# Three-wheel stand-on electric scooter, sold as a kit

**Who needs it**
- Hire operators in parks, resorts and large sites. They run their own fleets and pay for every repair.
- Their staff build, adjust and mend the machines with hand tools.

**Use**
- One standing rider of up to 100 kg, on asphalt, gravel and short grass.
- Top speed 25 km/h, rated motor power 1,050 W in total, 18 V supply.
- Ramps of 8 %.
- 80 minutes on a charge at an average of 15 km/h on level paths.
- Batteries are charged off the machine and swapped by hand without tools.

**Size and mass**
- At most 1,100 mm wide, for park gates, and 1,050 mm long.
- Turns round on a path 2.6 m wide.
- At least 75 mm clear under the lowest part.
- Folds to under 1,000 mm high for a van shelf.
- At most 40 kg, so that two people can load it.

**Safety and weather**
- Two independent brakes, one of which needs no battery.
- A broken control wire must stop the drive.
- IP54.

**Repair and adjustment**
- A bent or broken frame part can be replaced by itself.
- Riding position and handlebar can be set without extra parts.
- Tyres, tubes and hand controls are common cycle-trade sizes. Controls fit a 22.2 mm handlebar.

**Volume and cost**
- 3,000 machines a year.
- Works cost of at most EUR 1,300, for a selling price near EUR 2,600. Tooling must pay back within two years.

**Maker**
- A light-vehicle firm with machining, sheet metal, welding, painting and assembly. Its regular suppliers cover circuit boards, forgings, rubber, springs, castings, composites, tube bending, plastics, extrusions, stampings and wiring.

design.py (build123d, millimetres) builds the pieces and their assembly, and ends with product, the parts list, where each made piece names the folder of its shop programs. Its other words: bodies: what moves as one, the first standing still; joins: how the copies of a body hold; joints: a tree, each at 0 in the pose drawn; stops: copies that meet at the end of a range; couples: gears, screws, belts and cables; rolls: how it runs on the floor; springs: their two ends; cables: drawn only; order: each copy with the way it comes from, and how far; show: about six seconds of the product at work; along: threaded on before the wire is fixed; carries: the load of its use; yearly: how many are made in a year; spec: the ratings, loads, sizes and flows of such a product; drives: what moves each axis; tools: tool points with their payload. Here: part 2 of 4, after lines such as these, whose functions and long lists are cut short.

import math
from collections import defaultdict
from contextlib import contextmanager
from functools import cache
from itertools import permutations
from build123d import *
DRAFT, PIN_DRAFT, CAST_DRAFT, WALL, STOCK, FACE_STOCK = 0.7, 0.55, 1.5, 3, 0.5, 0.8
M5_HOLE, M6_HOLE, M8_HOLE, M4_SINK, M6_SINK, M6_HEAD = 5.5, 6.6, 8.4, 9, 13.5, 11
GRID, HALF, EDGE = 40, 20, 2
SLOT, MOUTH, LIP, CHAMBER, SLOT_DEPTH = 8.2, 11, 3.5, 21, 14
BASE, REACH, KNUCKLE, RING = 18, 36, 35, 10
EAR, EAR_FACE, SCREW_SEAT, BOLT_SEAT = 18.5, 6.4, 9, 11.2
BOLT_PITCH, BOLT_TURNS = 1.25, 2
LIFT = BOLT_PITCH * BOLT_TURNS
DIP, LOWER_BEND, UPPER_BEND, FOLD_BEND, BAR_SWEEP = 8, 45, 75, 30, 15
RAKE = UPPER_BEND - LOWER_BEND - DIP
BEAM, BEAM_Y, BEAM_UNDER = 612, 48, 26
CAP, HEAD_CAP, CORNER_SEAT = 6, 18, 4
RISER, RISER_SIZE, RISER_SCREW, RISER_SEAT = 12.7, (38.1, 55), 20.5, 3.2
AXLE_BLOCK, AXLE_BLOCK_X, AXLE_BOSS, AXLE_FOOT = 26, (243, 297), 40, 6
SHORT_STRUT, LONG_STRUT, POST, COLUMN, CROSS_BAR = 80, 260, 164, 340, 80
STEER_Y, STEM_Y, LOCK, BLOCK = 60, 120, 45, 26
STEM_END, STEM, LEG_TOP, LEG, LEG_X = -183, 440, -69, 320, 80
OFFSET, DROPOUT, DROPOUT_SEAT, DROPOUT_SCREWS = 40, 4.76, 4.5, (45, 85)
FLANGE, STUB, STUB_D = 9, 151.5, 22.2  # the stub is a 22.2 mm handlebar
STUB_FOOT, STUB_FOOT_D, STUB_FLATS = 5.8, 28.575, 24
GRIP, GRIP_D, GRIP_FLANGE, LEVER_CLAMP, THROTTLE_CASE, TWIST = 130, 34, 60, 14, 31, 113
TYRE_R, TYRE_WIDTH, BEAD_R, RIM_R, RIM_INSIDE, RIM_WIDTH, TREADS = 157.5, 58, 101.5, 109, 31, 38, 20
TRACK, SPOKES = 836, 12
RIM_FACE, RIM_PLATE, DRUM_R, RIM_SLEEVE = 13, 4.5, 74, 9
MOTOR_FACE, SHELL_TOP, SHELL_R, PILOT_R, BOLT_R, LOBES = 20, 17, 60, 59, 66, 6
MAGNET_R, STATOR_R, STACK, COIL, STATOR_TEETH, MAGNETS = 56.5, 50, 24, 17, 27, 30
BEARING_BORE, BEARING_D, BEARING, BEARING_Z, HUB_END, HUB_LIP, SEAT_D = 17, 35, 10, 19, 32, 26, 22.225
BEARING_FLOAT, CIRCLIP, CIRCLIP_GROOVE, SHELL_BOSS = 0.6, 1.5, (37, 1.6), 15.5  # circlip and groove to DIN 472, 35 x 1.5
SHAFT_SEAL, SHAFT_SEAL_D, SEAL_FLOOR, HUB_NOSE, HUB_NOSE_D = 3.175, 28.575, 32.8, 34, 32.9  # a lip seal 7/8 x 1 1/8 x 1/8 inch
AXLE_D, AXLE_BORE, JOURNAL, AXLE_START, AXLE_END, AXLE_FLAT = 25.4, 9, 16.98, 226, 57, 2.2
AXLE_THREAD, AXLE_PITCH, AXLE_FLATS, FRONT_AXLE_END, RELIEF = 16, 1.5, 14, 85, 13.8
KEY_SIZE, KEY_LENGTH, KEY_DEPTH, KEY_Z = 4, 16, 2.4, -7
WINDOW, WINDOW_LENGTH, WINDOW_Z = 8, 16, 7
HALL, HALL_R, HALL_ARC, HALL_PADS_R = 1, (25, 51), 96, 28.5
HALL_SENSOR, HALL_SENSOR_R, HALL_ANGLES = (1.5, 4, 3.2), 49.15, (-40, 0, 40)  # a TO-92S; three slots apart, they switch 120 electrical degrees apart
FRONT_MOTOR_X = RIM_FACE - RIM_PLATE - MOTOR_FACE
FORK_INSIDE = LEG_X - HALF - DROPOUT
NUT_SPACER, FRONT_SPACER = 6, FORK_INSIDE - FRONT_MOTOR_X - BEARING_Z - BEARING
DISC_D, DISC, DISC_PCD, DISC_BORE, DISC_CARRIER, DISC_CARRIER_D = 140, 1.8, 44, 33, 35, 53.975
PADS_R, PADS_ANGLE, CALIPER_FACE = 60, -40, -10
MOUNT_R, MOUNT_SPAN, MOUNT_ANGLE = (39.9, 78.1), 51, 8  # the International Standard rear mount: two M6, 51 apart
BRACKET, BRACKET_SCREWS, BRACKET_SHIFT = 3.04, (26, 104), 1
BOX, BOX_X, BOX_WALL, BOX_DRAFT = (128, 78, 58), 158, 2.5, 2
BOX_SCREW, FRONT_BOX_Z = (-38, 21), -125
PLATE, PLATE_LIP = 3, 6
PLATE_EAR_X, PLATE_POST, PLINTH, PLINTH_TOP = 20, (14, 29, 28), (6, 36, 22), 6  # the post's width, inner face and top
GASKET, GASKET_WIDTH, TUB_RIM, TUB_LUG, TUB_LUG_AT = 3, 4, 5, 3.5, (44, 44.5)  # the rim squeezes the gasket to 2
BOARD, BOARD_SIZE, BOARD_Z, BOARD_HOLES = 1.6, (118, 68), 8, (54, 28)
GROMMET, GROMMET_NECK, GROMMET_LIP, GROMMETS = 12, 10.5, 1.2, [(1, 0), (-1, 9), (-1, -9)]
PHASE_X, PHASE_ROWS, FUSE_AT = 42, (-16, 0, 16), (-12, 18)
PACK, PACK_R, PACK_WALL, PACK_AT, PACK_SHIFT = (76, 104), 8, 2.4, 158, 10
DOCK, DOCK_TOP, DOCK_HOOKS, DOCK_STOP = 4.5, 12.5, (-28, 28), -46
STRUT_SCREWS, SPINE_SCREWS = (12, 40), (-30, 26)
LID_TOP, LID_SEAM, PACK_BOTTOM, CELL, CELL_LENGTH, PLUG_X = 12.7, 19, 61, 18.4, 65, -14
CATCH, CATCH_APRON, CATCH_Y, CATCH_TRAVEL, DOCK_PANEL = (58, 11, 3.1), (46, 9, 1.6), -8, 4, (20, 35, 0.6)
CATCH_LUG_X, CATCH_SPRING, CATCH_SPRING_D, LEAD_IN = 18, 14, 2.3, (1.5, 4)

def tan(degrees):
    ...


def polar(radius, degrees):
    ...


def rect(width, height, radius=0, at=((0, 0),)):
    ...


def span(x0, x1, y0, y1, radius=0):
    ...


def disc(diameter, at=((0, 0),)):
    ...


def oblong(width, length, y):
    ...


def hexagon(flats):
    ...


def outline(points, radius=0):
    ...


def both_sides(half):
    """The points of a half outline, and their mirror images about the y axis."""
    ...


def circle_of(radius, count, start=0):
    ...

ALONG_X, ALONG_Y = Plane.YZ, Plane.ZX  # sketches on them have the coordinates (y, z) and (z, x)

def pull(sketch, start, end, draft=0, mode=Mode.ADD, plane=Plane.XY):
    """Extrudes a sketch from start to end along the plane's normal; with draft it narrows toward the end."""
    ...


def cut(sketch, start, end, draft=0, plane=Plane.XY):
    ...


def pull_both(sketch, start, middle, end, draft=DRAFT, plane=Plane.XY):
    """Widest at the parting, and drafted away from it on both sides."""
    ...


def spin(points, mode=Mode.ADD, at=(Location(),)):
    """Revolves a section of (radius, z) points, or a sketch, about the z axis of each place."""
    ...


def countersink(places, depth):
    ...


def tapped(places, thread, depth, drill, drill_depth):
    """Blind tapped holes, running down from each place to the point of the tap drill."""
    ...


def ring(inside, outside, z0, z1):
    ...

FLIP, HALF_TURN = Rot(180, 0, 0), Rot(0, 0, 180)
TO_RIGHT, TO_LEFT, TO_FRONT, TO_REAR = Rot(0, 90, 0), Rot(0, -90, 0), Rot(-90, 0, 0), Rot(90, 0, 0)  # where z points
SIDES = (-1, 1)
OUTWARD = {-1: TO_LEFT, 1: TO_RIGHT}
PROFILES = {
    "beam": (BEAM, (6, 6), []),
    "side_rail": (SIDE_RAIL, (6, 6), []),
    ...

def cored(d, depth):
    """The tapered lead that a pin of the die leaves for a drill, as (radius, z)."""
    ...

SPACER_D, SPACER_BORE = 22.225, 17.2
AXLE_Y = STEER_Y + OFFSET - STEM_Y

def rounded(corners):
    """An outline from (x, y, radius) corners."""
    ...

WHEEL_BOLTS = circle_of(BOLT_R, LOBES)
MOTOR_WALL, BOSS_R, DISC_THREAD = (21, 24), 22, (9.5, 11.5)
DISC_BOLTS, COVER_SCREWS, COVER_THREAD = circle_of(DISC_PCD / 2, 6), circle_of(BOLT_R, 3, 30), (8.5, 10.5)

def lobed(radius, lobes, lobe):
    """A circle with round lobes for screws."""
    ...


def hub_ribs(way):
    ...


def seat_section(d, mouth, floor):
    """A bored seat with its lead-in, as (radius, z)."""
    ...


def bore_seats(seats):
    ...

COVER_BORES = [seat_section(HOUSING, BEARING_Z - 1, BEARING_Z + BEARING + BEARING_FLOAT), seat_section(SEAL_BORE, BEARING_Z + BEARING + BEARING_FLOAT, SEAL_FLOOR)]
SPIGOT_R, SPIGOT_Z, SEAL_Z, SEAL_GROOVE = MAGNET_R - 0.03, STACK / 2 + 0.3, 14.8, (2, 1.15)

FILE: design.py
def motor_cover_casting():
    inner, outer = MOTOR_WALL
    seat = COVER_BORES[0][-1][1]
    with BuildPart() as p:
        pull(lobed(SHELL_R + 0.5, WHEEL_BOLTS, 12) + lobed(SHELL_R - 1, COVER_SCREWS, 12), SHELL_TOP - STOCK, MOTOR_FACE, 2)
        pull(disc(2 * PILOT_R), MOTOR_FACE, outer, 2)
        pull(disc(2 * (SPIGOT_R + STOCK)), SHELL_TOP - STOCK, SPIGOT_Z, 2)
        spin([(0, SPIGOT_Z), (MAGNET_R - 3, SPIGOT_Z), (MAGNET_R - 3.4, inner - 1), (MAGNET_R - 4.4, inner), (0, inner)], Mode.SUBTRACT)
        pull_both(disc(2 * BOSS_R), BEARING_Z - 1, inner + 1, HUB_END, 2)
        pull(disc(HUB_NOSE_D + 2 * STOCK), HUB_END, HUB_NOSE, 2)
        hub_ribs(1)
        cut(disc(BEARING_D - STOCK), BEARING_Z - 1, seat - STOCK, 2.5)
        cut(disc(SHAFT_SEAL_D - 2 * STOCK), seat - STOCK, SEAL_FLOOR - STOCK, 2.5)
        cut(disc(HUB_LIP), HUB_NOSE, SEAL_FLOOR - STOCK, 3)
        cut(disc(M5_HOLE + 0.3, WHEEL_BOLTS), MOTOR_FACE, SHELL_TOP - STOCK, 2.5)
        cut(disc(4.6, COVER_SCREWS), MOTOR_FACE, SHELL_TOP - STOCK, 2.5)
        cut(disc(M4_SINK + 0.2, COVER_SCREWS), MOTOR_FACE, SHELL_TOP, 45)  # the heads lie under the rim's plate
    return p.part


COVER_SPIGOT = [(SPIGOT_R - 0.5, SPIGOT_Z), (SPIGOT_R, SPIGOT_Z + 0.5), (SPIGOT_R, SHELL_TOP)]


def make_motor_cover():
    width, depth = SEAL_GROOVE
    with BuildPart() as p:
        add(motor_cover_casting())
        spin([*COVER_SPIGOT, (2 * SHELL_R, SHELL_TOP), (2 * SHELL_R, SPIGOT_Z)], Mode.SUBTRACT)
        spin(span(MAGNET_R - depth, MAGNET_R, SEAL_Z - width / 2, SEAL_Z + width / 2), Mode.SUBTRACT)
        bore_seats(COVER_BORES)
    return p.part


def make_magnet_ring():
    with BuildSketch() as s:
        add(disc(2 * MAGNET_R - 0.06))
        add(disc(2 * STATOR_R + 1), mode=Mode.SUBTRACT)
        with PolarLocations(STATOR_R + 1.5, MAGNETS):
            Rectangle(4, 0.8, mode=Mode.SUBTRACT)
    with BuildPart() as p:
        pull(s.sketch, -STACK / 2, STACK / 2)
    return p.part


YOKE_R, STATOR_TOOTH = (28, 33), 4.4


def make_stator_core():
    with BuildSketch() as lamination:
        add(disc(2 * STATOR_R))
        add(disc(2 * STATOR_R - 5), mode=Mode.SUBTRACT)
        with PolarLocations(STATOR_R - 1, STATOR_TEETH, 180 / STATOR_TEETH):
            Rectangle(5, 2, mode=Mode.SUBTRACT)
        with PolarLocations(YOKE_R[1] + 7, STATOR_TEETH):
            Rectangle(17, STATOR_TOOTH)
        add(disc(2 * YOKE_R[1]))
        add(disc(2 * YOKE_R[0]), mode=Mode.SUBTRACT)
    with BuildPart() as p:
        pull(lamination.sketch, -STACK / 2, STACK / 2)
        hub = [(BEARING_BORE / 2, BEARING_Z), (SEAT_D / 2 + 0.3, BEARING_Z), (SEAT_D / 2 + 0.3, BEARING_Z - 2), (13, BEARING_Z - 3), (13, 1.5), (YOKE_R[0] + 0.5, 1.5)]
        spin(hub + [(r, -z) for r, z in hub[::-1]])
        cut(disc(11, circle_of(20.5, 6, 30)), -2, 2)
        cut(span(0, BEARING_BORE / 2 + 1.8, -2, 2), -BEARING_Z, BEARING_Z)  # keyway to DIN 6885
        cut(rect(WINDOW, WINDOW_LENGTH - 2, 3.5, [(0, WINDOW_Z + 1.5)]), 0, -15, plane=ALONG_X)
        thick, wide, high = HALL_SENSOR
        for angle in HALL_ANGLES:  # notches across three slot mouths seat the Hall latches at the air gap
            cut(Rot(0, 0, 180 + angle) * span(HALL_SENSOR_R - thick / 2 - 0.05, STATOR_R + 1, -wide / 2 - 0.05, wide / 2 + 0.05), STACK / 2 - high, STACK / 2)
    return p.part


def make_stator_winding():
    start, end = YOKE_R[1] + 0.5, STATOR_R - 3.3
    with BuildPart() as coil:
        pull(rect(10, 2 * COIL, 3), end, start, 5.2, plane=ALONG_X)
        cut(rect(STATOR_TOOTH, STACK), start, end, plane=ALONG_X)
    with BuildPart() as p:
        with PolarLocations(0, STATOR_TEETH):
            add(coil.part)
        spin(span(start - 2.5, start + 1.5, STACK / 2, STACK / 2 + 2.5))
    return p.part


def make_hall_board():
    inner, outer = HALL_R
    with BuildSketch() as s:
        add(disc(2 * outer))
        add(disc(2 * inner), mode=Mode.SUBTRACT)
        add(outline([(0, 0), polar(2 * outer, HALL_ARC / 2), polar(2 * outer, -HALL_ARC / 2)]), mode=Mode.INTERSECT)
    with BuildPart() as p:
        pull(s.sketch, 0, HALL)
    return p.part


def make_hall_sensor():
    thick, wide, high = HALL_SENSOR
    with BuildPart() as p:
        pull(rect(thick, wide), -high, 0)
        pull(rect(0.4, 0.4, at=[(0, k * 1.27) for k in (-1, 0, 1)]), 0, COIL - STACK / 2)
    return p.part


def thread_end(start, end):
    """An axle's M16 x 1.5 end, from the relief at its shoulder to its chamfered tip."""
    way, r = math.copysign(1, end - start), AXLE_THREAD / 2
    return [(RELIEF / 2, start), (RELIEF / 2, start + way * 2.5), (r, start + way * 2.5), (r, end - way * 1.1), (r - 1.1, end)]


def stator_seat():
    """The key seat, and the window through which the motor's leads leave the bore."""
    cut(oblong(KEY_SIZE, KEY_LENGTH, KEY_Z), JOURNAL / 2 - KEY_DEPTH, AXLE_D, plane=ALONG_X)
    cut(oblong(WINDOW, WINDOW_LENGTH, WINDOW_Z), 0, -AXLE_D, plane=ALONG_X)


SHOULDER = -BEARING_Z - BEARING
REAR_AXLE_START = AXLE_START - TRACK / 2
SEAL_SHOULDER = [(SEAT_D / 2, SHOULDER - 0.5), (SEAT_D / 2 - 0.5, SHOULDER), (JOURNAL / 2, SHOULDER)]
REAR_AXLE = [(AXLE_D / 2 - 0.8, REAR_AXLE_START), (AXLE_D / 2, REAR_AXLE_START + 0.8), (AXLE_D / 2, SHOULDER - 8), (SEAT_D / 2, SHOULDER - 6), *SEAL_SHOULDER,
             (JOURNAL / 2, 1.5 - SHOULDER), *thread_end(1.5 - SHOULDER, AXLE_END)]
FLAT_LENGTH = 6.6  # the notch in which a clamp screw lies
FRONT_LEFT, FRONT_RIGHT = (side * FORK_INSIDE - FRONT_MOTOR_X for side in SIDES)
# A plain seat with two flats lies in each dropout; the thread's relief lies under the washer.
FRONT_LEFT_END = [*thread_end(FRONT_LEFT - DROPOUT_SEAT, -FRONT_AXLE_END - FRONT_MOTOR_X)[::-1], (JOURNAL / 2, FRONT_LEFT - DROPOUT_SEAT), (JOURNAL / 2, FRONT_LEFT), (SEAT_D / 2, FRONT_LEFT)]
FRONT_RIGHT_END = [*SEAL_SHOULDER, (JOURNAL / 2, FRONT_RIGHT + DROPOUT_SEAT), *thread_end(FRONT_RIGHT + DROPOUT_SEAT, FRONT_AXLE_END - FRONT_MOTOR_X)]
FRONT_AXLE = FRONT_LEFT_END + FRONT_RIGHT_END


def hollow_axle(section):
    spin([(AXLE_BORE / 2, section[0][1]), *section, (AXLE_BORE / 2, section[-1][1])])
    stator_seat()


def make_rear_axle():
    with BuildPart() as p:
        hollow_axle(REAR_AXLE)
        cut(rect(AXLE_D, FLAT_LENGTH, at=[(0, x - TRACK / 2) for x in AXLE_BLOCK_X]), AXLE_D / 2 - AXLE_FLAT, AXLE_D, plane=ALONG_X)
    return p.part


FRONT_FLATS = [(FRONT_AXLE[0][1], FRONT_LEFT), (FRONT_RIGHT - 0.5, FRONT_AXLE[-1][1])]


def make_front_axle():
    with BuildPart() as p:
        hollow_axle(FRONT_AXLE)
        for side in SIDES:
            for z0, z1 in FRONT_FLATS:
                cut(span(side * AXLE_FLATS / 2, side * AXLE_D, -AXLE_D, AXLE_D), z0, z1)
    return p.part


def make_nut_spacer():
    return ring(SPACER_BORE, SPACER_D, 0, NUT_SPACER)


def make_front_spacer():
    return ring(SPACER_BORE, SPACER_D, 0, FRONT_SPACER)


AXLE_BLOCK_END, AXLE_SEAT, PINCH_SLIT, PINCH_LUG = BEAM_Y + 11, 25.44, 2.4, 18
PINCH_Y = AXLE_FLAT - AXLE_D / 2 - 3.2  # the clamp screw crosses the bore and lies in the axle's notch
PINCH_CORES = {side: (cored(d, 10), Pos(side * PINCH_LUG, PINCH_Y, 0) * OUTWARD[side]) for side, d in zip(SIDES, (4.7, 6))}


def axle_block_casting():
    """A slit clamp that hangs under two beams; z runs along the axle and y up."""
    top, foot, half, end = BEAM_UNDER + FACE_STOCK, BEAM_UNDER - AXLE_FOOT, AXLE_BLOCK / 2, AXLE_BLOCK_END
    arm = [(end, top), (end, foot), (BEAM_Y - 18, foot), (14, 4), (10.5, 7.5), (BEAM_Y - HALF, top)]
    with BuildPart() as p:
        pull_both(disc(AXLE_BOSS), -half, 0, half, CAST_DRAFT)
        pull_both(span(-PINCH_LUG, PINCH_LUG, PINCH_Y - 6.8, -4, 1.5), -6.5, 0, 6.5, 1)
        for side in SIDES:
            pull_both(outline([(side * x, y) for x, y in arm]), 0.5 - half, 0, half - 0.5, CAST_DRAFT)
        pull_both(outline(both_sides([(BEAM_Y - 9, BEAM_UNDER - 4), (BEAM_Y - 9, 12), (PINCH_LUG - 1, -6)])), -2.5, 0, 2.5, CAST_DRAFT)
        for side in SIDES:
            cut(disc(AXLE_SEAT - STOCK), side * half, 0, CAST_DRAFT)
            cut(span(-PINCH_SLIT / 2, PINCH_SLIT / 2, -AXLE_BOSS, 0), side * half, 0, CAST_DRAFT)
        for section, place in PINCH_CORES.values():
            spin(section, Mode.SUBTRACT, [place])
    return p.part


def make_axle_block():
    with BuildPart() as p:
        add(axle_block_casting())
        cut(rect(3 * GRID, 4 * GRID), BEAM_UNDER, BEAM_UNDER + 2, plane=ALONG_Y)
        cut(disc(AXLE_SEAT), -AXLE_BLOCK, AXLE_BLOCK)
        for side in SIDES:
            cut(disc(AXLE_SEAT + 1.2), side * AXLE_BLOCK / 2, side * (AXLE_BLOCK / 2 - 1), 45)
        cut(disc(M6_HOLE, [(0, side * BEAM_Y) for side in SIDES]), BEAM_UNDER - 8, BEAM_UNDER, plane=ALONG_Y)
        cut(disc(M6_HOLE, [(PINCH_Y, 0)]), 0, PINCH_LUG, plane=ALONG_X)
        cut(disc(6, [(PINCH_Y, 0)]), 0, -PINCH_LUG, plane=ALONG_X)  # M6 behind the slit
    return p.part


# ---------------------------------------------------------------- brake

DISC_VENTS = [*circle_of(DISC_D / 2 - 5.5, 24), *circle_of(DISC_D / 2 - 11, 24, 7.5)]
DISC_VENT = 4.5
DISC_WINDOW = [(*polar(31, -8), 2.5), (*polar(53, 2), 2.5), (*polar(53.5, 25), 20), (*polar(53, 48), 2.5), (*polar(31, 30), 2.5)]


def make_brake_disc():
    with BuildSketch() as s:
        add(disc(DISC_D))
        add([disc(DISC_BORE), disc(M5_HOLE, DISC_BOLTS), disc(DISC_VENT, DISC_VENTS)], mode=Mode.SUBTRACT)
        with PolarLocations(0, 6):
            add(rounded(DISC_WINDOW), mode=Mode.SUBTRACT)
    with BuildPart() as p:
        pull(s.sketch, 0, DISC)
    return p.part


CARRIER_BORE = 27
CARRIER = [(DISC_BORE / 2 - 0.4, DISC_CARRIER + 1.5), (DISC_BORE / 2 - 0.1, DISC_CARRIER + 1.2), (DISC_BORE / 2 - 0.1, DISC_CARRIER), (DISC_CARRIER_D / 2, DISC_CARRIER), (DISC_CARRIER_D / 2, 0)]
CARRIER_SEAT = seat_section(HUB_NOSE_D + 0.1, 0, HUB_NOSE - HUB_END + 0.5)  # centres it on the shell's turned nose


def make_disc_carrier():
    with BuildPart() as p:
        spin([(CARRIER_BORE / 2, CARRIER[0][1]), *CARRIER, (CARRIER_BORE / 2, 0)])
        bore_seats([CARRIER_SEAT])
        cut(disc(M5_HOLE, DISC_BOLTS), 0, DISC_CARRIER)
    return p.part


DISC_X = TRACK / 2 - HUB_END - DISC_CARRIER - DISC / 2
SIDE_RAIL_X = BEAM / 2 + HALF
CALIPER_AT = polar(PADS_R, PADS_ANGLE)
MOUNT_SWEEP = math.degrees(math.acos((MOUNT_R[0] ** 2 + MOUNT_R[1] ** 2 - MOUNT_SPAN ** 2) / (2 * MOUNT_R[0] * MOUNT_R[1])))
MOUNT = [polar(MOUNT_R[0], MOUNT_ANGLE - MOUNT_SWEEP), polar(MOUNT_R[1], MOUNT_ANGLE)]  # (y, z) from the axle
CALIPER_SCREWS = [(y - CALIPER_AT[0], z - CALIPER_AT[1]) for y, z in MOUNT]
BRACKET_X, BRACKET_SIZE = DISC_X + CALIPER_FACE, (18, 114, 27, 55)  # its rear and front edge, and its two legs
BRACKET_LEG = [(BRACKET_SIZE[0], -12), (26, -20), (28.5, -48), (32, -51.5), (38, -51.5), (43, -46), (84, -22), (90, -13), (BRACKET_SIZE[1], -13)]  # (y, z) of its lower edge
BRACKET_HOLES = [(y, z - BEAM_UNDER) for y, z in MOUNT]


def bracket_slots():
    """They let the caliper be set true to the disc."""
    with BuildSketch() as s:
        with Locations(*[(SIDE_RAIL_X - BRACKET_X, y) for y in BRACKET_SCREWS]):
            SlotCenterToCenter(2 * BRACKET_SHIFT, M6_HOLE)
    return s.sketch


def make_caliper_bracket():
    """An angle under the side rail; its origin lies in the line of its outer corner."""
    rear, front, top, leg = BRACKET_SIZE
    t = BRACKET
    with BuildPart() as p:
        pull(rounded([(0, -top, 0), (0, 0, 2 * t), (-leg, 0, 0), (-leg, -t, 0), (-t, -t, t), (-t, -top, 0)]), rear, front, plane=ALONG_Y)
        pull(outline([(rear, 0), *BRACKET_LEG, (front, 0)]), -top, 0, mode=Mode.INTERSECT, plane=ALONG_X)
        cut(bracket_slots(), -2 * t, 0)
        cut(disc(M6_HOLE, BRACKET_HOLES), -t, 0, plane=ALONG_X)
    return p.part


ARM_X, ARM, CABLE_STOP_Y = (-27, -22), 33, 48


def make_caliper():
    """Its origin lies in the middle of the pads."""
    (y0, z0), (y1, z1) = CALIPER_SCREWS
    with BuildPart() as p:
        pull(disc(28), ARM_X[1], 13, plane=ALONG_X)
        pull(Rot(0, 0, PADS_ANGLE) * span(4, 24, -13, 13, 4), CALIPER_FACE, 12, plane=ALONG_X)
        pull(outline([(y0 - 7, z0 + 5), (y0 - 7, 0), (10, -8), (CABLE_STOP_Y + 4, ARM - 6), (CABLE_STOP_Y + 4, ARM + 6), (y1 + 4, z1 + 8), (y1 - 5, z1 + 8)], 3), CALIPER_FACE, CALIPER_FACE + 8, plane=ALONG_X)
        pull(span(CABLE_STOP_Y - 8, CABLE_STOP_Y + 3, ARM - 5, ARM + 5, 2), ARM_X[0] - 8, CALIPER_FACE, plane=ALONG_X)
        cut(disc(DISC_D + 4, [(-CALIPER_AT[0], -CALIPER_AT[1])]), -DISC / 2 - 0.35, DISC / 2 + 0.35, plane=ALONG_X)  # between the pads
        cut(disc(6, CALIPER_SCREWS), CALIPER_FACE, CALIPER_FACE + 8, plane=ALONG_X)
        cut(disc(10.1), ARM_X[1], ARM_X[1] + 8, plane=ALONG_X)
        cut(disc(5.4, [(ARM, ARM_X[0] - 2.5)]), CABLE_STOP_Y - 9, CABLE_STOP_Y + 5, plane=ALONG_Y)
    return p.part


def make_caliper_arm():
    with BuildPart() as p:
        pull(disc(22), ARM_X[0], ARM_X[1] - 0.1, plane=ALONG_X)
        pull(span(-4.8, 4.8, 0, ARM + 6, 4), ARM_X[0], ARM_X[1] - 0.1, plane=ALONG_X)
        pull(disc(10), ARM_X[0] - 4, ARM_X[1] + 7.9, plane=ALONG_X)
        pull(disc(9, [(0, ARM)]), ARM_X[0] - 6, ARM_X[0], plane=ALONG_X)
    return p.part


LEVER_PIVOT, LEVER_CABLE_Y, LEVER_SWING, LEVER_TILT = (33, 7), 54, 27, 18
LEVER_SCREW = (-6, -17.5, LEVER_CLAMP / 2)


def make_brake_lever():
    with BuildPart() as p:
        pull(disc(31), 0, LEVER_CLAMP)
        pull(span(LEVER_SCREW[0], 8, -22, -8, 2), 1, LEVER_CLAMP - 1)
        cut(span(-1, 1, -HALF - 5, 0), 0, LEVER_CLAMP)
        cut(disc(4.5, [LEVER_SCREW[1:]]), -HALF, 0, plane=ALONG_X)
        cut(disc(4, [LEVER_SCREW[1:]]), 0, HALF, plane=ALONG_X)
        pull(span(12, LEVER_PIVOT[0] + 8, 0, LEVER_CLAMP - 0.5, 3), -8, 8, plane=ALONG_X)
        pull(span(HALF + 6, LEVER_CABLE_Y + 6, -6, 3, 2), -6, 6, plane=ALONG_X)
        pull(disc(9, [(0, LEVER_CABLE_Y)]), -18, 0)
        cut(span(25, LEVER_CABLE_Y + 8, 1, 20), -4.2, 4.2, plane=ALONG_X)
        pull(disc(5, [LEVER_PIVOT]), -8, 8, plane=ALONG_X)
        cut(disc(STUB_D), -1, 20)
        cut(disc(5.4, [(0, LEVER_CABLE_Y)]), -18, 2)
    return p.part


def make_brake_blade():
    side = [(27, 1.05, 5.5), (58, 1.05, 2), (60, 26, 15), (63, 60, 80), (76, 112, 2.5), (70, 114, 2.5), (56, 62, 80), (50, 20, 8), (40, 13, 4), (27, 13, 5.5)]
    with BuildPart() as p:
        pull(rounded(side), -4, 4, plane=ALONG_X)
        cut(disc(5.1, [LEVER_PIVOT]), -4, 4, plane=ALONG_X)
    return p.part


# ---------------------------------------------------------------- handlebar

STUB_THREAD, STUB_BORE, STUB_SOLID = (24, 27), 16, 38
STUB_SIDE = [(STUB_D / 2 - 1, STUB), (STUB_D / 2, STUB - 1), (STUB_D / 2, STUB_FOOT + 0.4), (STUB_D / 2 + 0.4, STUB_FOOT), (STUB_FOOT_D / 2, STUB_FOOT)]


def make_grip_stub():
    with BuildPart() as p:
        spin([*STUB_SIDE, (STUB_FOOT_D / 2, 0), (0, 0), (0, STUB_SOLID - STUB_BORE / 2 / tan(59)), (STUB_BORE / 2, STUB_SOLID), (STUB_BORE / 2, STUB)])
        tapped([FLIP], 8, STUB_THREAD[0], 6.8, STUB_THREAD[1])
        cut(rect(GRID, STUB_D, at=[(0, side * (STUB_FLATS + STUB_D) / 2) for side in SIDES]), 0, STUB_FOOT)
    return p.part


GRIP_END, FLUTES = STUB - FLANGE - LEVER_CLAMP, (-12.5, -7, 0, 7, 12.5)


def make_grip():
    r, bore, flange = GRIP_D / 2, STUB_D / 2 - 0.02, GRIP_FLANGE / 2
    side = [(bore, 0, 0), (flange, 0, 1), (flange, 3, 1), (r + 2, 4, 3), (r - 1, 12, 8), (r + 0.5, 55, 200), (r - 1, GRIP - 8, 3), (r + 1.5, GRIP - 5, 1.5), (r + 1.5, GRIP + 2, 3.5), (0, GRIP + 2, 0), (0, GRIP_END, 0), (bore, GRIP_END, 0)]
    with BuildPart() as p:
        spin(rounded(side))
        spin(rect(6, 2.5, at=[(r + 1.4, z) for z in range(16, GRIP - 20, 23)]), Mode.SUBTRACT)
        for x in FLUTES:
            floor = math.sqrt((r - 1.6) ** 2 - x ** 2)
            cut(rect(2.2, r, at=[(x, side * (floor + r / 2)) for side in SIDES]), 16, GRIP - 11)
    return p.part


BUTTON, BUTTONS, THROTTLE_SCREW = (12, 16), [(27, -18, 16), (45, -16, 19)], 10


def make_throttle_case():
    with BuildPart() as p:
        pull(disc(43), 0, THROTTLE_CASE)
        fillet(p.edges(), 3)
        pull(rect(22, 30, 4, [(26, -3)]), 3, THROTTLE_CASE - 2)
        pull(rect(22, 28, 3, [(43, -2)]), 7, THROTTLE_CASE + 2)
        cut(disc(STUB_D), 0, THROTTLE_CASE)
        cut(disc(28.2), THROTTLE_CASE - 8, THROTTLE_CASE)
        cut(disc(4, [(THROTTLE_SCREW, 0)]), 0, GRID, plane=ALONG_Y)
        for x, y, z in BUTTONS:
            cut(rect(BUTTON[1] + 0.2, BUTTON[0] + 0.2, 2, [(z, x)]), y, y + 1.2, plane=ALONG_Y)
            cut(rect(BUTTON[1] + 1.7, BUTTON[0] + 1.7, 2, [(z, x)]), y + 1.2, y + 2.3, plane=ALONG_Y)
    return p.part


def make_throttle_grip():
    end = THROTTLE_CASE + TWIST
    side = [(STUB_D / 2 + 0.1, THROTTLE_CASE - 8, 0), (14, THROTTLE_CASE - 8, 0), (14, THROTTLE_CASE + 0.3, 0), (19, THROTTLE_CASE + 0.3, 1), (16, THROTTLE_CASE + 8, 6), (18, 80, 200), (15.5, end - 12, 8), (17.5, end - 5, 2), (17.5, end + 2, 2),
            (0, end + 2, 0), (0, end - 1, 0), (STUB_D / 2 + 0.1, end - 1, 0)]
    with BuildPart() as p:
        spin(rounded(side))
    return p.part


def make_button():
    with BuildPart() as p:
        pull(rect(*BUTTON, 2), 0, 3.5, 8)
        pull(rect(*BUTTON, 2), 0, -1.2)
        pull(rect(BUTTON[0] + 1.5, BUTTON[1] + 1.5, 2), -1.2, -2.2)
    return p.part


# ---------------------------------------------------------------- controller box

BOX_PAD = BOX[1] / 2 + 1.2
BOARD_SCREWS = [(a * BOARD_HOLES[0], b * BOARD_HOLES[1]) for a in SIDES for b in SIDES]
TUB_LUGS = [(TUB_LUG_AT[0], side * TUB_LUG_AT[1]) for side in SIDES]
TUB_SCREWS = [Pos(BOX_SCREW[0], side * (BOX_PAD - (BOX_SCREW[1] - TUB_RIM) * tan(DRAFT)), BOX_SCREW[1]) * turn for side, turn in ((1, TO_FRONT), (-1, TO_REAR))]
BOARD_THREAD = (5.2, 6)


def grommet_place(end, y):
    """z points out of the box, and x toward its rim."""
    lean = (BEAM_UNDER - TUB_RIM) * tan(BOX_DRAFT)
    return Pos(end * (BOX[0] / 2 - lean), y, BEAM_UNDER) * Rot(0, end * (90 - BOX_DRAFT), 0) * Rot(0, 0, 90 - 90 * end)


def grommet_slots():
    """They run out at the rim, so the tub comes off and leaves grommets and cables in place."""
    with BuildPart() as slots:
        pull(rect(8, GROMMET_NECK + 0.1, at=[(end * (BOX[0] / 2 - 2), y) for end, y in GROMMETS]), TUB_RIM, BEAM_UNDER - 1, DRAFT)
    return slots.part


def make_controller_tub():
    length, width, height = BOX
    x, z = BOX_SCREW
    with BuildPart() as room:
        pull(rect(length - 2 * BOX_WALL, width - 2 * BOX_WALL, 5), TUB_RIM, height - BOX_WALL, BOX_DRAFT)
        chamfer(room.edges().group_by(Axis.Z)[-1], 2.5)
        for end in SIDES:
            cut(outline([(height - 14, end * GRID * 2), (height + 1, end * GRID * 2), (height + 1, end * (length / 2 - 17)), (height - 14, end * (length / 2 - 3.3))]), -width, width, plane=ALONG_Y)
    with BuildPart() as p:
        pull(rect(length, width, 7.5), TUB_RIM, height, BOX_DRAFT)
        chamfer(p.edges().group_by(Axis.Z)[-1], 3.5)
        for end in SIDES:
            cut(outline([(height - 13, end * GRID * 2), (height + 1, end * GRID * 2), (height + 1, end * (length / 2 - 13.5)), (height - 13, end * (length / 2 - 1))]), -width, width, plane=ALONG_Y)
        pull(rect(34, 2 * BOX_PAD, 3, [(x, 0)]), TUB_RIM, z + 19, DRAFT)
        pull(rect(10, 2 * TUB_LUG_AT[1] + 9, 4, [(TUB_LUG_AT[0], 0)]), TUB_RIM, TUB_RIM + TUB_LUG, DRAFT)
        add(room.part, mode=Mode.SUBTRACT)
        countersink(TUB_SCREWS, 6)
        cut(disc(3.4, TUB_LUGS), TUB_RIM + TUB_LUG, TUB_RIM, DRAFT)
        for end, y in GROMMETS:
            cut(disc(GROMMET - 0.3, [(y, BEAM_UNDER)]), end * (length / 2 - 4), end * length, plane=ALONG_X)
        add(grommet_slots(), mode=Mode.SUBTRACT)
    return p.part


def controller_plate_casting():
    """The lid and heat sink of the box; its lip shows at the inner end."""
    (length, width, _), (x, _), (wide, inside, top) = BOX, BOX_SCREW, PLATE_POST
    end, edge, ear, (x0, x1, y) = length / 2 + 2, width / 2 + 2, BEAM_Y + 8, PLINTH
    half = [(end, edge, 9), (TUB_LUG_AT[0] + 6, edge, 1.5), (TUB_LUG_AT[0] + 6, ear, 5), (PLATE_EAR_X - 8, ear, 5), (PLATE_EAR_X - 8, edge, 1.5), (-length / 2 - PLATE_LIP, edge, 4)]
    with BuildPart() as p:
        pull(rounded(half + [(u, -v, r) for u, v, r in half[::-1]]), 0, PLATE, 3)
        for side in SIDES:
            pull(span(x - wide / 2, x + wide / 2, side * inside, side * (width / 2 - BOX_WALL - 0.05), 1.5), PLATE, top, BOX_DRAFT)
        pull(span(x0, x1, -y, y, 2), PLATE, PLINTH_TOP, 3)
        pull(disc(7, BOARD_SCREWS), PLATE, BOARD_Z, 3)
        pull(disc(7, TUB_LUGS), PLATE, TUB_RIM, 3)
        cut(disc(M6_HOLE + 0.3, [(PLATE_EAR_X, side * BEAM_Y) for side in SIDES]), PLATE, 0, 3)
    return p.part


def make_controller_plate():
    x, z = BOX_SCREW
    with BuildPart() as p:
        add(controller_plate_casting())
        cut(disc(6, [(z, x)]), -GRID, GRID, plane=ALONG_Y)  # M6 through both posts
        cut(disc(3, TUB_LUGS), 0, TUB_RIM)
        tapped([Pos(u, v, BOARD_Z) for u, v in BOARD_SCREWS], 3, BOARD_THREAD[0], 2.5, BOARD_THREAD[1])
    return p.part


def gasket_outline(out):
    """out: how far beyond the tub's inner wall."""
    return rect(BOX[0] - 2 * (BOX_WALL - out), BOX[1] - 2 * (BOX_WALL - out), 5 + out)


def make_box_gasket():
    with BuildPart() as p:
        pull(gasket_outline(GASKET_WIDTH), 0, GASKET)
        cut(gasket_outline(0), 0, GASKET)
    return p.part


def make_controller_board():
    (x, _), (wide, inside, _) = BOX_SCREW, PLATE_POST
    with BuildPart() as p:
        pull(rect(*BOARD_SIZE), 0, BOARD)
        cut(rect(wide + 2, HALF, 1.5, [(x, side * (inside - 1 + HALF / 2)) for side in SIDES]), 0, BOARD)
        cut(disc(3.2, BOARD_SCREWS), 0, BOARD)
        cut(disc(2.4, [FUSE_AT]), 0, BOARD)  # for the fuse holder's peg
    return p.part


def make_thermal_pad():
    x0, x1, y = PLINTH
    with BuildPart() as p:
        pull(span(x0 + 0.5, x1 - 0.5, 0.5 - y, y - 0.5), PLINTH_TOP, BOARD_Z)
    return p.part


# The leads' diameters, and how far those of a motor's loom and of a pair lie from their middle
PHASE, POWER, SIGNAL, THIN, LOOM, PAIR = 2.8, 3.6, 3.5, 2.4, 1.6, 1.95
SQUARE = [(a * LOOM, b * LOOM) for a in SIDES for b in SIDES]
SIGNAL_WAYS = {"throttle": (0, PAIR), "brake": (2.6, 0), "bus in": (0, PAIR), "bus out": (0, -PAIR)}
GROMMET_HOLES = {"One-lead grommet": {SIGNAL: [(0, PAIR)]}, "Two-lead grommet": {SIGNAL: [(0, PAIR), (0, -PAIR)]},
                 "Three-lead grommet": {SIGNAL: [(0, PAIR), (0, -PAIR)], THIN: [SIGNAL_WAYS["brake"]]}, "Four-lead grommet": {PHASE: SQUARE}}


def grommet(name):
    """Its tongue fills the slot down to the gasket; each hole is 0.2 under its lead."""
    tongue, flange = BEAM_UNDER - TUB_RIM - 0.15, GROMMET + 4
    with BuildPart() as p:
        pull(disc(GROMMET) + span(0, tongue, -GROMMET_NECK / 2, GROMMET_NECK / 2), -BOX_WALL, 0)
        for z in (0, -BOX_WALL - GROMMET_LIP):
            pull(disc(flange) + span(0, tongue, -flange / 2, flange / 2), z, z + GROMMET_LIP)
        for d, holes in GROMMET_HOLES[name].items():
            cut(disc(d - 0.2, holes), -2 * BOX_WALL, BOX_WALL)
    return p.part


def make_cable_tie():
    return ring(7.6, 10, 0, 2.5)


def make_lead_seal():
    with BuildPart() as p:
        pull(disc(AXLE_BORE + 0.5), 0, -10)
        cut(disc(PHASE - 0.2, SQUARE), 0, -10)
    return p.part


def make_slot_cover():
    half = [(MOUTH / 2 - 0.1, 0), (MOUTH / 2 - 0.1, -0.8), (4, -0.8), (4, -LIP), (4.7, -LIP), (3.9, -LIP - 1.5), (3.3, -LIP - 1.5), (3.3, -0.8)]
    with BuildPart() as p:
        pull(outline([*half, *((-x, y) for x, y in half[::-1])]), -50, 50, plane=ALONG_X)
    return p.part


# ---------------------------------------------------------------- battery pack

DOCK_IN, HOOK, HOOK_Z = PACK[0] / 2 - WALL, 5, 8.6
DOCK_HOLES = [(side * PACK_SHIFT, y) for side in SIDES for y in STRUT_SCREWS] + [(0, y) for y in SPINE_SCREWS]
PLUG, SPRING_X, SPRING_Z, SPRING_POST = (20, 8), 4, 2.1, 3
APRON_AT = (-3, CATCH_Y - (CATCH[1] + CATCH_APRON[1]) / 2)


def under_hooks(side):
    with BuildPart() as rooms:
        for y in DOCK_HOOKS:
            pull(span(y - 10.6, y + 10.6, DOCK - 0.1, HOOK_Z + 0.2), side * (PACK[0] / 2 + 1), side * (DOCK_IN - HOOK - 0.5), DRAFT, plane=ALONG_X)
    return rooms.part

def make_battery_dock():
    (width, length), (bar, wide, thick), (lead, ramp), (near, far, sunk) = PACK, CATCH, LEAD_IN, DOCK_PANEL
    with BuildPart() as p:
        pull(rect(width, length, PACK_R), 0, DOCK_TOP, DRAFT)
        cut(rect(far - near, length - 2 * WALL - 2, 4, [(side * (near + far) / 2, 0) for side in SIDES]), 0, sunk, 10)
        cut(rect(bar + CATCH_TRAVEL, wide + 0.4, at=[(0, CATCH_Y)]), 0, thick + 0.2)
        cut(rect(CATCH_APRON[0] + CATCH_TRAVEL + 0.6, CATCH_APRON[1] + 0.6, at=[(APRON_AT[0] + CATCH_TRAVEL / 2, APRON_AT[1])]), 0, thick + 0.2)
        # the side that takes the pack, with lead-ins at its mouth and its hooks
        cut(outline(both_sides([(DOCK_IN, DOCK_STOP), (DOCK_IN, length / 2 - 3 * ramp), (DOCK_IN + lead, length / 2 - ramp), (DOCK_IN + lead, length)])), DOCK_TOP, DOCK, DRAFT)
        cut(span(-DOCK_IN + 6, DOCK_IN - 6, -length / 2 + WALL, 0, 1), DOCK_TOP, DOCK, DRAFT)
        for side in SIDES:
            for y in DOCK_HOOKS:
                hook = [(DOCK_IN + 1, y - 10), (DOCK_IN - HOOK, y - 10), (DOCK_IN - HOOK, y + 10 - ramp), (DOCK_IN - HOOK + lead, y + 10), (DOCK_IN + 1, y + 10)]
                pull(outline([(side * u, v) for u, v in hook]), HOOK_Z - 0.3, DOCK_TOP, DRAFT)
            add(under_hooks(side), mode=Mode.SUBTRACT)
        pull(rect(SPRING_POST, CATCH_SPRING_D - 0.2, at=[(SPRING_X + SPRING_POST / 2, CATCH_Y)]), thick + 0.2, 1)  # the spring's abutment
        cut(span(CATCH_LUG_X - 2.8, CATCH_LUG_X + CATCH_TRAVEL + 2.8, CATCH_Y - 2.8, CATCH_Y + 2.8), 0, DOCK)
        cut(span(PLUG_X - PLUG[0] / 2 - 0.1, PLUG_X + PLUG[0] / 2 + 0.1, -length, DOCK_STOP), DOCK_TOP, DOCK, 0.5)
        countersink([Pos(x, y, DOCK) for x, y in DOCK_HOLES], DOCK)
    return p.part


def make_catch():
    (bar, wide, thick), (long, low, recess), r = CATCH, CATCH_APRON, CATCH_SPRING_D / 2
    with BuildPart() as p:
        pull(rect(bar, wide, at=[(-CATCH_TRAVEL / 2, CATCH_Y)]), 0.1, thick)
        pull(rect(long, low, at=[APRON_AT]), recess, thick)
        pull(rect(4.6, 4.6, at=[(CATCH_LUG_X, CATCH_Y)]), thick, DOCK + 3.4, 1)
        cut(span(SPRING_X - CATCH_SPRING, SPRING_X + SPRING_POST + 0.4, CATCH_Y - r - 0.15, CATCH_Y + r + 0.15), SPRING_Z - r, thick)  # the spring lies shut in this trough
        cut(rect(1.5, wide - 3, at=[(side * x - CATCH_TRAVEL / 2, CATCH_Y) for side in SIDES for x in (18, 22, 26)]), 0, 0.8)
    return p.part


def make_catch_spring():
    return ring(CATCH_SPRING_D - 0.6, CATCH_SPRING_D, 0, CATCH_SPRING)


RAIL_TOP, RAIL_NECK = DOCK + 0.2, DOCK_IN - HOOK - 0.7


def rail_groove(side):
    with BuildPart() as groove:
        pull(span(-PACK[1], PACK[1], HOOK_Z - 0.2, LID_TOP + 0.07), side * (PACK[0] / 2 + 1), side * RAIL_NECK, 0.5, plane=ALONG_X)
        lead, ramp = LEAD_IN
        pull(outline([(side * x, DOCK_STOP + y) for x, y in ((RAIL_NECK - lead, 0), (RAIL_NECK + 1, 0), (RAIL_NECK + 1, ramp), (RAIL_NECK, ramp))]), HOOK_Z - 0.1, LID_TOP - 0.02)
    return groove.part


def socket_opening():
    with BuildPart() as opening:
        pull(span(PLUG_X - PLUG[0] / 2 - 0.12, PLUG_X + PLUG[0] / 2 + 0.12, DOCK_STOP - 0.1, DOCK_STOP + 14.3), RAIL_TOP, LID_SEAM, 0.5)
    return opening.part


def make_pack_lid():
    (width, length), w = PACK, PACK_WALL
    rail, neck, end = DOCK_IN - 0.4, RAIL_NECK, length / 2 - 4
    rest, pushed = CATCH_LUG_X - 2.7, CATCH_LUG_X + CATCH_TRAVEL + 2.7
    way = [(rest - 1, DOCK_STOP - 1), (pushed, DOCK_STOP - 1), (pushed, CATCH_Y + 2.7), (rest, CATCH_Y + 2.7), (rest, CATCH_Y - 2.6), (rest + CATCH_TRAVEL, CATCH_Y - 2.6), (rest + CATCH_TRAVEL, DOCK_STOP + 12)]
    with BuildPart() as p:
        pull(rect(width, length, PACK_R), LID_SEAM, LID_TOP, DRAFT)
        pull(outline(both_sides([(rail - LEAD_IN[0], DOCK_STOP + 0.2), (rail, DOCK_STOP + LEAD_IN[1]), (rail, end)]), 1), LID_TOP, RAIL_TOP, DRAFT)
        add([rail_groove(side) for side in SIDES], mode=Mode.SUBTRACT)
        pull(rect(width - 2 * w - 0.3, length - 2 * w - 0.3, PACK_R - w), LID_SEAM - 1, LID_SEAM + 2)  # the lip that is welded into the tub
        cut(rect(width - 2 * w - 2.7, length - 2 * w - 2.7, PACK_R - w - 1.2), LID_SEAM + 2, LID_TOP + w, DRAFT)
        cut(span(-neck + w, neck - w, DOCK_STOP + w, end - w, 1), LID_TOP + w, RAIL_TOP + 3.6 + w, DRAFT)
        with BuildSketch() as deep:
            add(span(-neck + w + 0.1, neck - w - 0.1, DOCK_STOP + w + 0.1, end - w - 0.1, 1))
            add(span(rest - w - 1, width, -length, CATCH_Y + 2.7 + w), mode=Mode.SUBTRACT)
        cut(deep.sketch, RAIL_TOP + 3.6 + w, RAIL_TOP + w, DRAFT)
        cut(outline(way), RAIL_TOP, RAIL_TOP + 3.6, 0.5)
        add(socket_opening(), mode=Mode.SUBTRACT)
    return p.part


def make_pack_tub():
    (width, length), w = PACK, PACK_WALL
    with BuildPart() as room:
        pull(rect(width - 2 * w, length - 2 * w, PACK_R - w), LID_SEAM, PACK_BOTTOM - w, DRAFT)
        fillet(room.edges().group_by(Axis.Z)[-1], 2.6)
    with BuildPart() as p:
        pull(rect(width, length, PACK_R), LID_SEAM, PACK_BOTTOM, DRAFT)
        fillet(p.edges().group_by(Axis.Z)[-1], 5)
        add(room.part, mode=Mode.SUBTRACT)
    return p.part


CELL_PITCH = CELL + 0.2
CELLS_TOP = PACK_BOTTOM - PACK_WALL - 2 * CELL_PITCH


def make_cell_block():
    middle = CELLS_TOP + CELL_PITCH
    with BuildPart() as p:
        pull(disc(CELL, [(k * CELL_PITCH, middle + side * CELL_PITCH / 2) for k in range(-2, 3) for side in SIDES]), -CELL_LENGTH / 2, CELL_LENGTH / 2, plane=ALONG_X)
        for side in SIDES:
            pull(rect(5 * CELL_PITCH, 2 * CELL_PITCH, CELL / 2, [(0, middle)]), side * (CELL_LENGTH / 2 - 9), side * (CELL_LENGTH / 2 - 1), plane=ALONG_X)
    return p.part


def make_protection_board():
    with BuildPart() as p:
        pull(span(-30, 30, DOCK_STOP + 1, 40), CELLS_TOP - 1.6, CELLS_TOP)
        pull(rect(6, 10, at=[(x, y) for x in (-16, -6, 4) for y in (-14, 2)]), CELLS_TOP - 3.9, CELLS_TOP - 1.6)
        pull(rect(10, 6, at=[(0, 24)]), CELLS_TOP - 3.2, CELLS_TOP - 1.6)
    return p.part


BLADES = [(DOCK + PLUG[1] / 2, PLUG_X + side * 5) for side in SIDES]


def make_pack_socket():
    with BuildPart() as p:
        pull(span(PLUG_X - PLUG[0] / 2, PLUG_X + PLUG[0] / 2, DOCK_STOP + 0.2, DOCK_STOP + 14), RAIL_TOP + 0.2, CELLS_TOP - 1.6)
        cut(rect(5.2, 1, at=BLADES), DOCK_STOP, DOCK_STOP + 10, plane=ALONG_Y)
    return p.part


PLUG_FACE = DOCK_STOP - 1


def make_dock_plug():
    with BuildPart() as p:
        pull(span(PLUG_X - PLUG[0] / 2, PLUG_X + PLUG[0] / 2, -PACK[1] / 2, PLUG_FACE), DOCK, DOCK_TOP)
        pull(rect(5, 1, at=BLADES), PLUG_FACE, DOCK_STOP + 9, plane=ALONG_Y)
    return p.part


def make_plug_seal():
    """Lies round the blades on the plug's face, where the pack's socket squeezes it."""
    with BuildPart() as p:
        pull(span(PLUG_X - PLUG[0] / 2, PLUG_X + PLUG[0] / 2, PLUG_FACE, DOCK_STOP + 0.2), DOCK, DOCK_TOP)
        cut(rect(5.2, 1, at=BLADES), PLUG_FACE - 1, DOCK_STOP + 1, plane=ALONG_Y)
    return p.part


# ---------------------------------------------------------------- standard parts

def shank(d, length):
    return [(d / 2, 0.6 - length), (d / 2 - 0.6, -length), (0, -length)]


def cap_screw(d, length):
    r, key = {3: (2.75, 2.5), 4: (3.5, 3), 5: (4.25, 4), 6: (5, 5), 8: (6.5, 6)}[d]
    with BuildPart() as p:
        spin([(0, d), (r - d / 12, d), (r, d * 0.9), (r, 0), (d / 2, 0), *shank(d, length)])
        cut(hexagon(key), d, d * 0.45)
    return p.part


def flange_screw(length):
    with BuildPart() as p:
        spin([(0, 3.7), (2.2, 3.7), (3.6, 2.8), (4.6, 1.1), (5.9, 0.9), (5.9, 0), (2.5, 0), *shank(5, length)])
        cut(hexagon(3), 3.7, 1.7)
    return p.part


def make_flange_nut():
    with BuildPart() as p:
        add(Pos(0, 0, 1) * nut(5, 8, 4, 2.1))
        add(ring(5, 11.8, 0, 1))
    return p.part


def button_screw(d, length):
    r, key = {5: (4.75, 3), 6: (5.25, 4), 8: (7, 5)}[d]
    high = 0.55 * d
    with BuildPart() as p:
        spin([(0, high), (r * 0.45, high), (r * 0.75, high * 0.68), (r, high * 0.15), (r, 0), (d / 2, 0), *shank(d, length)])
        cut(hexagon(key), high, high * 0.35)
    return p.part


def sunk_screw(length, d=6):
    r, key = {4: (4.48, 2.5), 6: (6.7, 4)}[d]
    with BuildPart() as p:
        spin([(0, 0), (r, 0), (d / 2, d / 2 - r), *shank(d, length)])
        cut(hexagon(key), 0, -0.43 * d)
    return p.part


def hex_bolt(d, flats, high, length):
    with BuildPart() as p:
        add(nut(d, flats, high))
        spin([(0, high), (d / 2, high), *shank(d, length)])
    return p.part


def set_screw(d, length):
    with BuildPart() as p:
        spin([(0, 0), (d / 2, 0), *shank(d, length)])
        cut(hexagon(d / 2), 0, -3.1)
    return p.part


def nut(d, flats, high, collar=0):
    corner = flats / math.sqrt(3)
    with BuildPart() as p:
        pull(hexagon(flats), 0, high)
        spin([(0, 0), (flats / 2, 0), (corner + 0.1, flats * 0.06), (corner + 0.1, high - flats * 0.06), (flats / 2, high), (0, high)], Mode.INTERSECT)
        if collar:
            pull(disc(flats - 0.5), high, high + collar, 20)
        cut(disc(d), 0, high + collar)
    return p.part


NUT_LENGTH, NUT_Z = 16, (-1.5, -9)


def make_slot_nut():
    """For slot 8: z = 0 is the profile's face, and x runs along the slot."""
    with BuildPart() as p:
        pull(outline(both_sides([(3.9, NUT_Z[0]), (3.9, -LIP), (8.5, -LIP), (8.5, NUT_Z[1] + 2), (6.5, NUT_Z[1])])), -NUT_LENGTH / 2, NUT_LENGTH / 2, plane=ALONG_X)
        cut(disc(6), 0, NUT_Z[1])
        tip = NUT_LENGTH / 2  # a leaf spring bears on the slot's floor, so the nut stays where it is pushed
        pull(outline([(NUT_Z[1], tip - 4), (NUT_Z[1], tip - 3.4), (0.4 - SLOT_DEPTH, tip), (-SLOT_DEPTH, tip - 0.3)]), -3, 3, plane=ALONG_Y)
    return p.part


def make_circlip():
    with BuildPart() as p:
        pull(disc(CIRCLIP_GROOVE[0]), 0, CIRCLIP)
        cut(disc(31, [(0.6, 0)]), 0, CIRCLIP)
        cut(span(0, GRID, -4, 4), 0, CIRCLIP)
    return p.part


def make_shaft_seal():
    r, lip = SHAFT_SEAL_D / 2, SEAT_D / 2 - 0.15
    with BuildPart() as p:
        spin([(r, 0), (r, SHAFT_SEAL), (lip + 0.8, SHAFT_SEAL), (lip, SHAFT_SEAL / 2), (lip + 0.8, 0)])
    return p.part


def make_key():
    with BuildPart() as p:
        pull(oblong(KEY_SIZE, KEY_LENGTH, KEY_Z), JOURNAL / 2 - KEY_DEPTH, JOURNAL / 2 - KEY_DEPTH + KEY_SIZE, plane=ALONG_X)
    return p.part


def make_o_ring():
    with BuildPart() as p:
        Torus(MAGNET_R - 0.75, 0.75)
    return p.part


def make_axle_plug():
    with BuildPart() as p:
        spin([(0, 1.5), (6.5, 1.5), (6.5, 0), (AXLE_BORE / 2 + 0.25, 0), (AXLE_BORE / 2 + 0.25, -7), (AXLE_BORE / 2 - 1, -8), (0, -8)])
    return p.part


# ---------------------------------------------------------------- bookkeeping: each copy's place, body and step of assembly

places, bodies, order = defaultdict(list), defaultdict(list, platform=[]), []
joins, joints, stops, springs, drives, cables, nut_steps = [], [], [], [], [], [], {}
now = {"body": "platform", "steps": order}
UP, DOWN = (0, 0, 1), (0, 0, -1)


def point(place, *xyz):
    return [round(v, 3) for v in (place * Pos(*xyz or (0, 0, 0))).position]


def toward(place, way):
    return [round(v, 6) for v in (place * Pos(*way)).position - place.position]


def copy(piece, place, body=None):
    places[piece].append(place)
    name = f"{piece}-{len(places[piece])}"
    bodies[body or now["body"]].append(name)
    return name


def step(names, place, way, travel=60, **how):
    """A step of assembly: way is where the copies come from, or a list of moves from their place outward."""
    moves = {"path": [toward(place, move) for move in way]} if isinstance(way, list) else {"from": toward(place, way), "travel": travel}
    now["steps"].append({"put": names, **(how or moves)})


def put(piece, at, way=UP, travel=60, body=None, **how):
    several = isinstance(at, list)
    names = [copy(piece, place, body) for place in (at if several else [at])]
    step(names, at[0] if several else at, way, travel, **how)
    return names if several else names[0]


@contextmanager
def group(name, place, way, travel=150):
    """What is built aside first, and then goes in as one."""
    outer, now["steps"] = now["steps"], []
    yield
    order.append({"group": name, "steps": now["steps"]})
    now["steps"] = outer
    step(["@" + name], place, way, travel)


def put_profile(piece, place, way=UP, travel=60, open_end=1):
    """A profile, and the step in which its slot nuts slide in from its open end."""
    name = put(piece, place, way, travel)
    step([], place, (0, 0, open_end), PROFILES[piece.lower().replace(" ", "_")][0] + NUT_LENGTH)
    nut_steps[name] = (now["steps"][-1]["put"], place, now["body"])
    return name


def screw(piece, at, into=None, grip=0):
    """Screws whose heads bear at these places; into a profile, each takes a slot nut behind its grip."""
    at = at if isinstance(at, list) else [at]
    for place, host in zip(at, into if isinstance(into, list) else [into] * len(at)):
        if host:
            nuts, along, body = nut_steps[host]
            face = Plane(point(place, 0, 0, -grip), x_dir=toward(along, UP), z_dir=toward(place, UP))
            nuts.append(copy("Slot nut", face.location, body))
    return put(piece, at, UP, int(piece.rpartition("x")[2]) + 15)


def end_cap(place):
    put("End cap", place)
    screw("Sunk screw M6x20", place * Pos(0, 0, CAP))


def joint(name, kind, on, moves, place, axis, **more):
    joints.append({"name": name, "type": kind, "on": on, "moves": moves, "at": point(place), "axis": toward(place, axis), **more})


# ---------------------------------------------------------------- lockable hinges

FIXED, MOVING, HINGE_END, WIDE_WASHER = 1, -1, 93, 3
LIFT_OFF = [(-LIFT, 0, 0), (0, 0, 150)]
BOLT_OUT, slackened = 360 * 7, defaultdict(dict)


class Hinge:
    """Two like halves and a toothed ring, which stays in the fixed half. head: the half at whose ear the bolt's head lies."""

    def __init__(self, base, bend, head):
        self.bend, self.head, self.names = bend, head, {}
        self.axis = base * Pos(0, 0, REACH)
        self.turned = self.axis * Rot(bend, 0, 0)
        self.out = self.turned * Pos(0, 0, REACH)
        self.at = {FIXED: base, MOVING: self.out * Rot(0, 180, 0)}

    def seat(self, half):
        return self.at[half] * Pos(0, 0, SCREW_SEAT)

    def pocket(self, half):
        return self.at[half] * Pos(BOLT_SEAT, 0, REACH) * TO_RIGHT

    def half(self, half, fastener="Cap screw M8x30"):
        name = self.names[half] = put("Hinge half", self.at[half])
        if fastener:
            screw(fastener, self.seat(half))
        if half != self.head:
            joins.append([put("Nut M8", self.pocket(half) * Rot(0, 0, 90), [(0, 0, 9), (0, 60, 0)]), name, "glue"])

    def ring(self):
        self.names["ring"] = put("Lock ring", self.axis * TO_RIGHT, [(0, 0, -LIFT), (-60, 0, 0)])
        joins.append([self.names["ring"], self.names[FIXED], "glue"])


def lock(name, on, moves, hinges, swing=None, first=(), spanner=False):
    """Bolts the hinges of one axis. To set it, the bolts are slackened and the moving halves lift out of the teeth.

    spanner: the bolts have hexagon heads that stand outside the ears, because no key can come along their axis.
    """
    for k, hinge in enumerate(hinges, 1):
        bolt, seat = f"{name} bolt {k}", hinge.pocket(hinge.head)
        if spanner:
            put("Wide washer", seat * Pos(0, 0, EAR - BOLT_SEAT), travel=20, body=on if hinge.head == FIXED else moves)
            seat = seat * Pos(0, 0, EAR - BOLT_SEAT + WIDE_WASHER)
        put("Hexagon bolt M8x40" if spanner else "Cap screw M8x30", seat, travel=45, body=bolt)
        joint(bolt, "screw", moves if hinge.head == FIXED else on, bolt, seat, UP, pitch=BOLT_PITCH, range=[0, BOLT_OUT], comes_out=True)
        slackened[name][bolt] = 360 * BOLT_TURNS
    hinge = hinges[0]
    joint(name, "turn-slide", on, moves, hinge.axis, (-1, 0, 0), range={"slide": [0, LIFT], "turn": swing or [hinge.bend - HINGE_END, hinge.bend + HINGE_END]},
          after={**dict(first), **freed(name)}, holds_by=[hinge.names["ring"], hinge.names[MOVING]])


def freed(name):
    return {**slackened[name], f"{name}.slide": LIFT}


# ---------------------------------------------------------------- the frames in which the links are laid out

PLATFORM = Pos(0, 0, TYRE_R) * Rot(-DIP, 0, 0)
BEAM_Z, BEAM_TOP, RAIL_Z = BEAM_UNDER + HALF, BEAM_UNDER + GRID, BEAM_UNDER - HALF
STRUT = SHORT_STRUT + 2 * BASE + LONG_STRUT
STRUTS = PLATFORM * Pos(0, 0, BEAM_UNDER + RISER + REACH) * Rot(-LOWER_BEND, 0, 0)
HEAD = STRUTS * Pos(0, 0, STRUT + 2 * REACH) * Rot(UPPER_BEND, 0, 0)
FOLDED = HEAD * Pos(0, STEM_Y, STEM_END + STEM + REACH) * Rot(-FOLD_BEND, 0, 0)
BAR = FOLDED * Pos(0, 0, REACH + COLUMN + HALF)
FRONT_AXLE_Z = (TYRE_R - point(HEAD, 0, STEM_Y + AXLE_Y, 0)[2]) / math.cos(math.radians(RAKE))

lower_hinges = [Hinge(PLATFORM * Pos(side * GRID, 0, BEAM_UNDER + RISER), -LOWER_BEND, side) for side in SIDES]
upper_hinges = [Hinge(STRUTS * Pos(side * GRID, 0, REACH + STRUT), UPPER_BEND, side) for side in SIDES]
fold_hinges = [Hinge(HEAD * Pos(side * HALF, STEM_Y, STEM_END + STEM), -FOLD_BEND, side) for side in SIDES]
NAMES = {-1: "left", 1: "right"}


# ---------------------------------------------------------------- units that are built three times

MOTOR_RATED, MOTOR_PEAK, TOP_SPEED, RIDER = 8, 18, 25, 100  # N m at 350 W given and at 800 W drawn; km/h; kg
tyres, motors, boxes, docks = defaultdict(list), {}, {}, {}


def bearing(place, inner_body, outer_body, way):
    names = [copy("Bearing inner ring", place, inner_body), copy("Bearing outer ring", place, outer_body)]
    step(names, place, way)
    return names[1]


def hub_motor(name, axle, place, fixed, mouth):
    """Builds a hub motor on its axle. mouth: the end at which its leads come out."""
    now["body"] = fixed
    axle = put(axle, place)
    with group(f"{name} shell", place, UP):
        shell = put("Motor shell", place, body=name)
        joins.append([put("Shaft seal", place * Pos(0, 0, -SEAL_FLOOR), body=name), shell, "press"])
        joins.append([bearing(place * Pos(0, 0, SHOULDER), fixed, name, UP), shell, "press"])
        joins.append([put("Circlip", place * Pos(0, 0, -BEARING_Z), body=name), shell, "snap"])
        magnets = put("Magnet ring", place, body=name)
        joins.append([magnets, shell, "glue"])
    put("Key", place, [(6, 0, 0), (0, 0, 120)])
    # The leads are fed through the window and the bore before the stator slides home, and the Hall lead's contacts go into their plug afterward.
    with group(f"{name} stator", place, UP):
        stator = [copy("Stator core", place), copy("Stator winding", place)]
        step(stator, place, UP)
        sensors = put("Hall sensor", [place * Rot(0, 0, 180 + angle) * Pos(HALL_SENSOR_R, 0, STACK / 2) for angle in HALL_ANGLES], travel=20)
        board = put("Hall board", place * Pos(0, 0, COIL + HALL) * FLIP * HALF_TURN, DOWN)
        joins.extend([[board, stator[1], "glue"], *([sensor, stator[0], "glue"] for sensor in sensors)])
    joins.append([put("Lead seal", place * mouth, travel=20), axle, "press"])
    with group(f"{name} cover", place, UP):
        cover = put("Motor cover", place, body=name)
        joins.append([put("Shaft seal", place * Pos(0, 0, SEAL_FLOOR) * FLIP, body=name), cover, "press"])
        joins.append([bearing(place * Pos(0, 0, BEARING_Z), fixed, name, DOWN), cover, "press"])
        put("O-ring", place * Pos(0, 0, SEAL_Z), DOWN, body=name)
    put("Sunk screw M4x10", [place * Pos(x, y, MOTOR_FACE - 0.1) for x, y in COVER_SCREWS], travel=25, body=name)
    motors[name] = place
    joint(name, "hinge", fixed, name, Pos(point(place)), (-1, 0, 0))
    drives.append({"joint": name, "by": [stator[0], magnets], "rated": MOTOR_RATED, "peak": MOTOR_PEAK, "speed": round(math.degrees(TOP_SPEED / 3.6e-3 / TYRE_R))})


def wheel(name, place, way):
    now["body"] = name
    with group(f"{name} {len(tyres[name]) + 1}", place, way, 250):
        rim = put("Rim", place)
        joins.extend([sleeve, rim, "press"] for sleeve in put("Rim sleeve", [place * Pos(x, y, RIM_FACE - RIM_PLATE) for x, y in WHEEL_BOLTS], travel=20))
        put("Inner tube", place, in_place="opened")  # tube and tyre are levered over the rim's flange
        tyres[name].append(put("Tyre", place, in_place="opened"))
        joins.append([tyres[name][-1], rim, "press"])  # it is the air that presses the beads onto their seats


def wheel_bolts(piece, place, head, foot):
    screw(piece, [place * Pos(x, y, head) for x, y in WHEEL_BOLTS])
    put("Flange nut M5", [place * Pos(x, y, foot) * FLIP for x, y in WHEEL_BOLTS], travel=30)
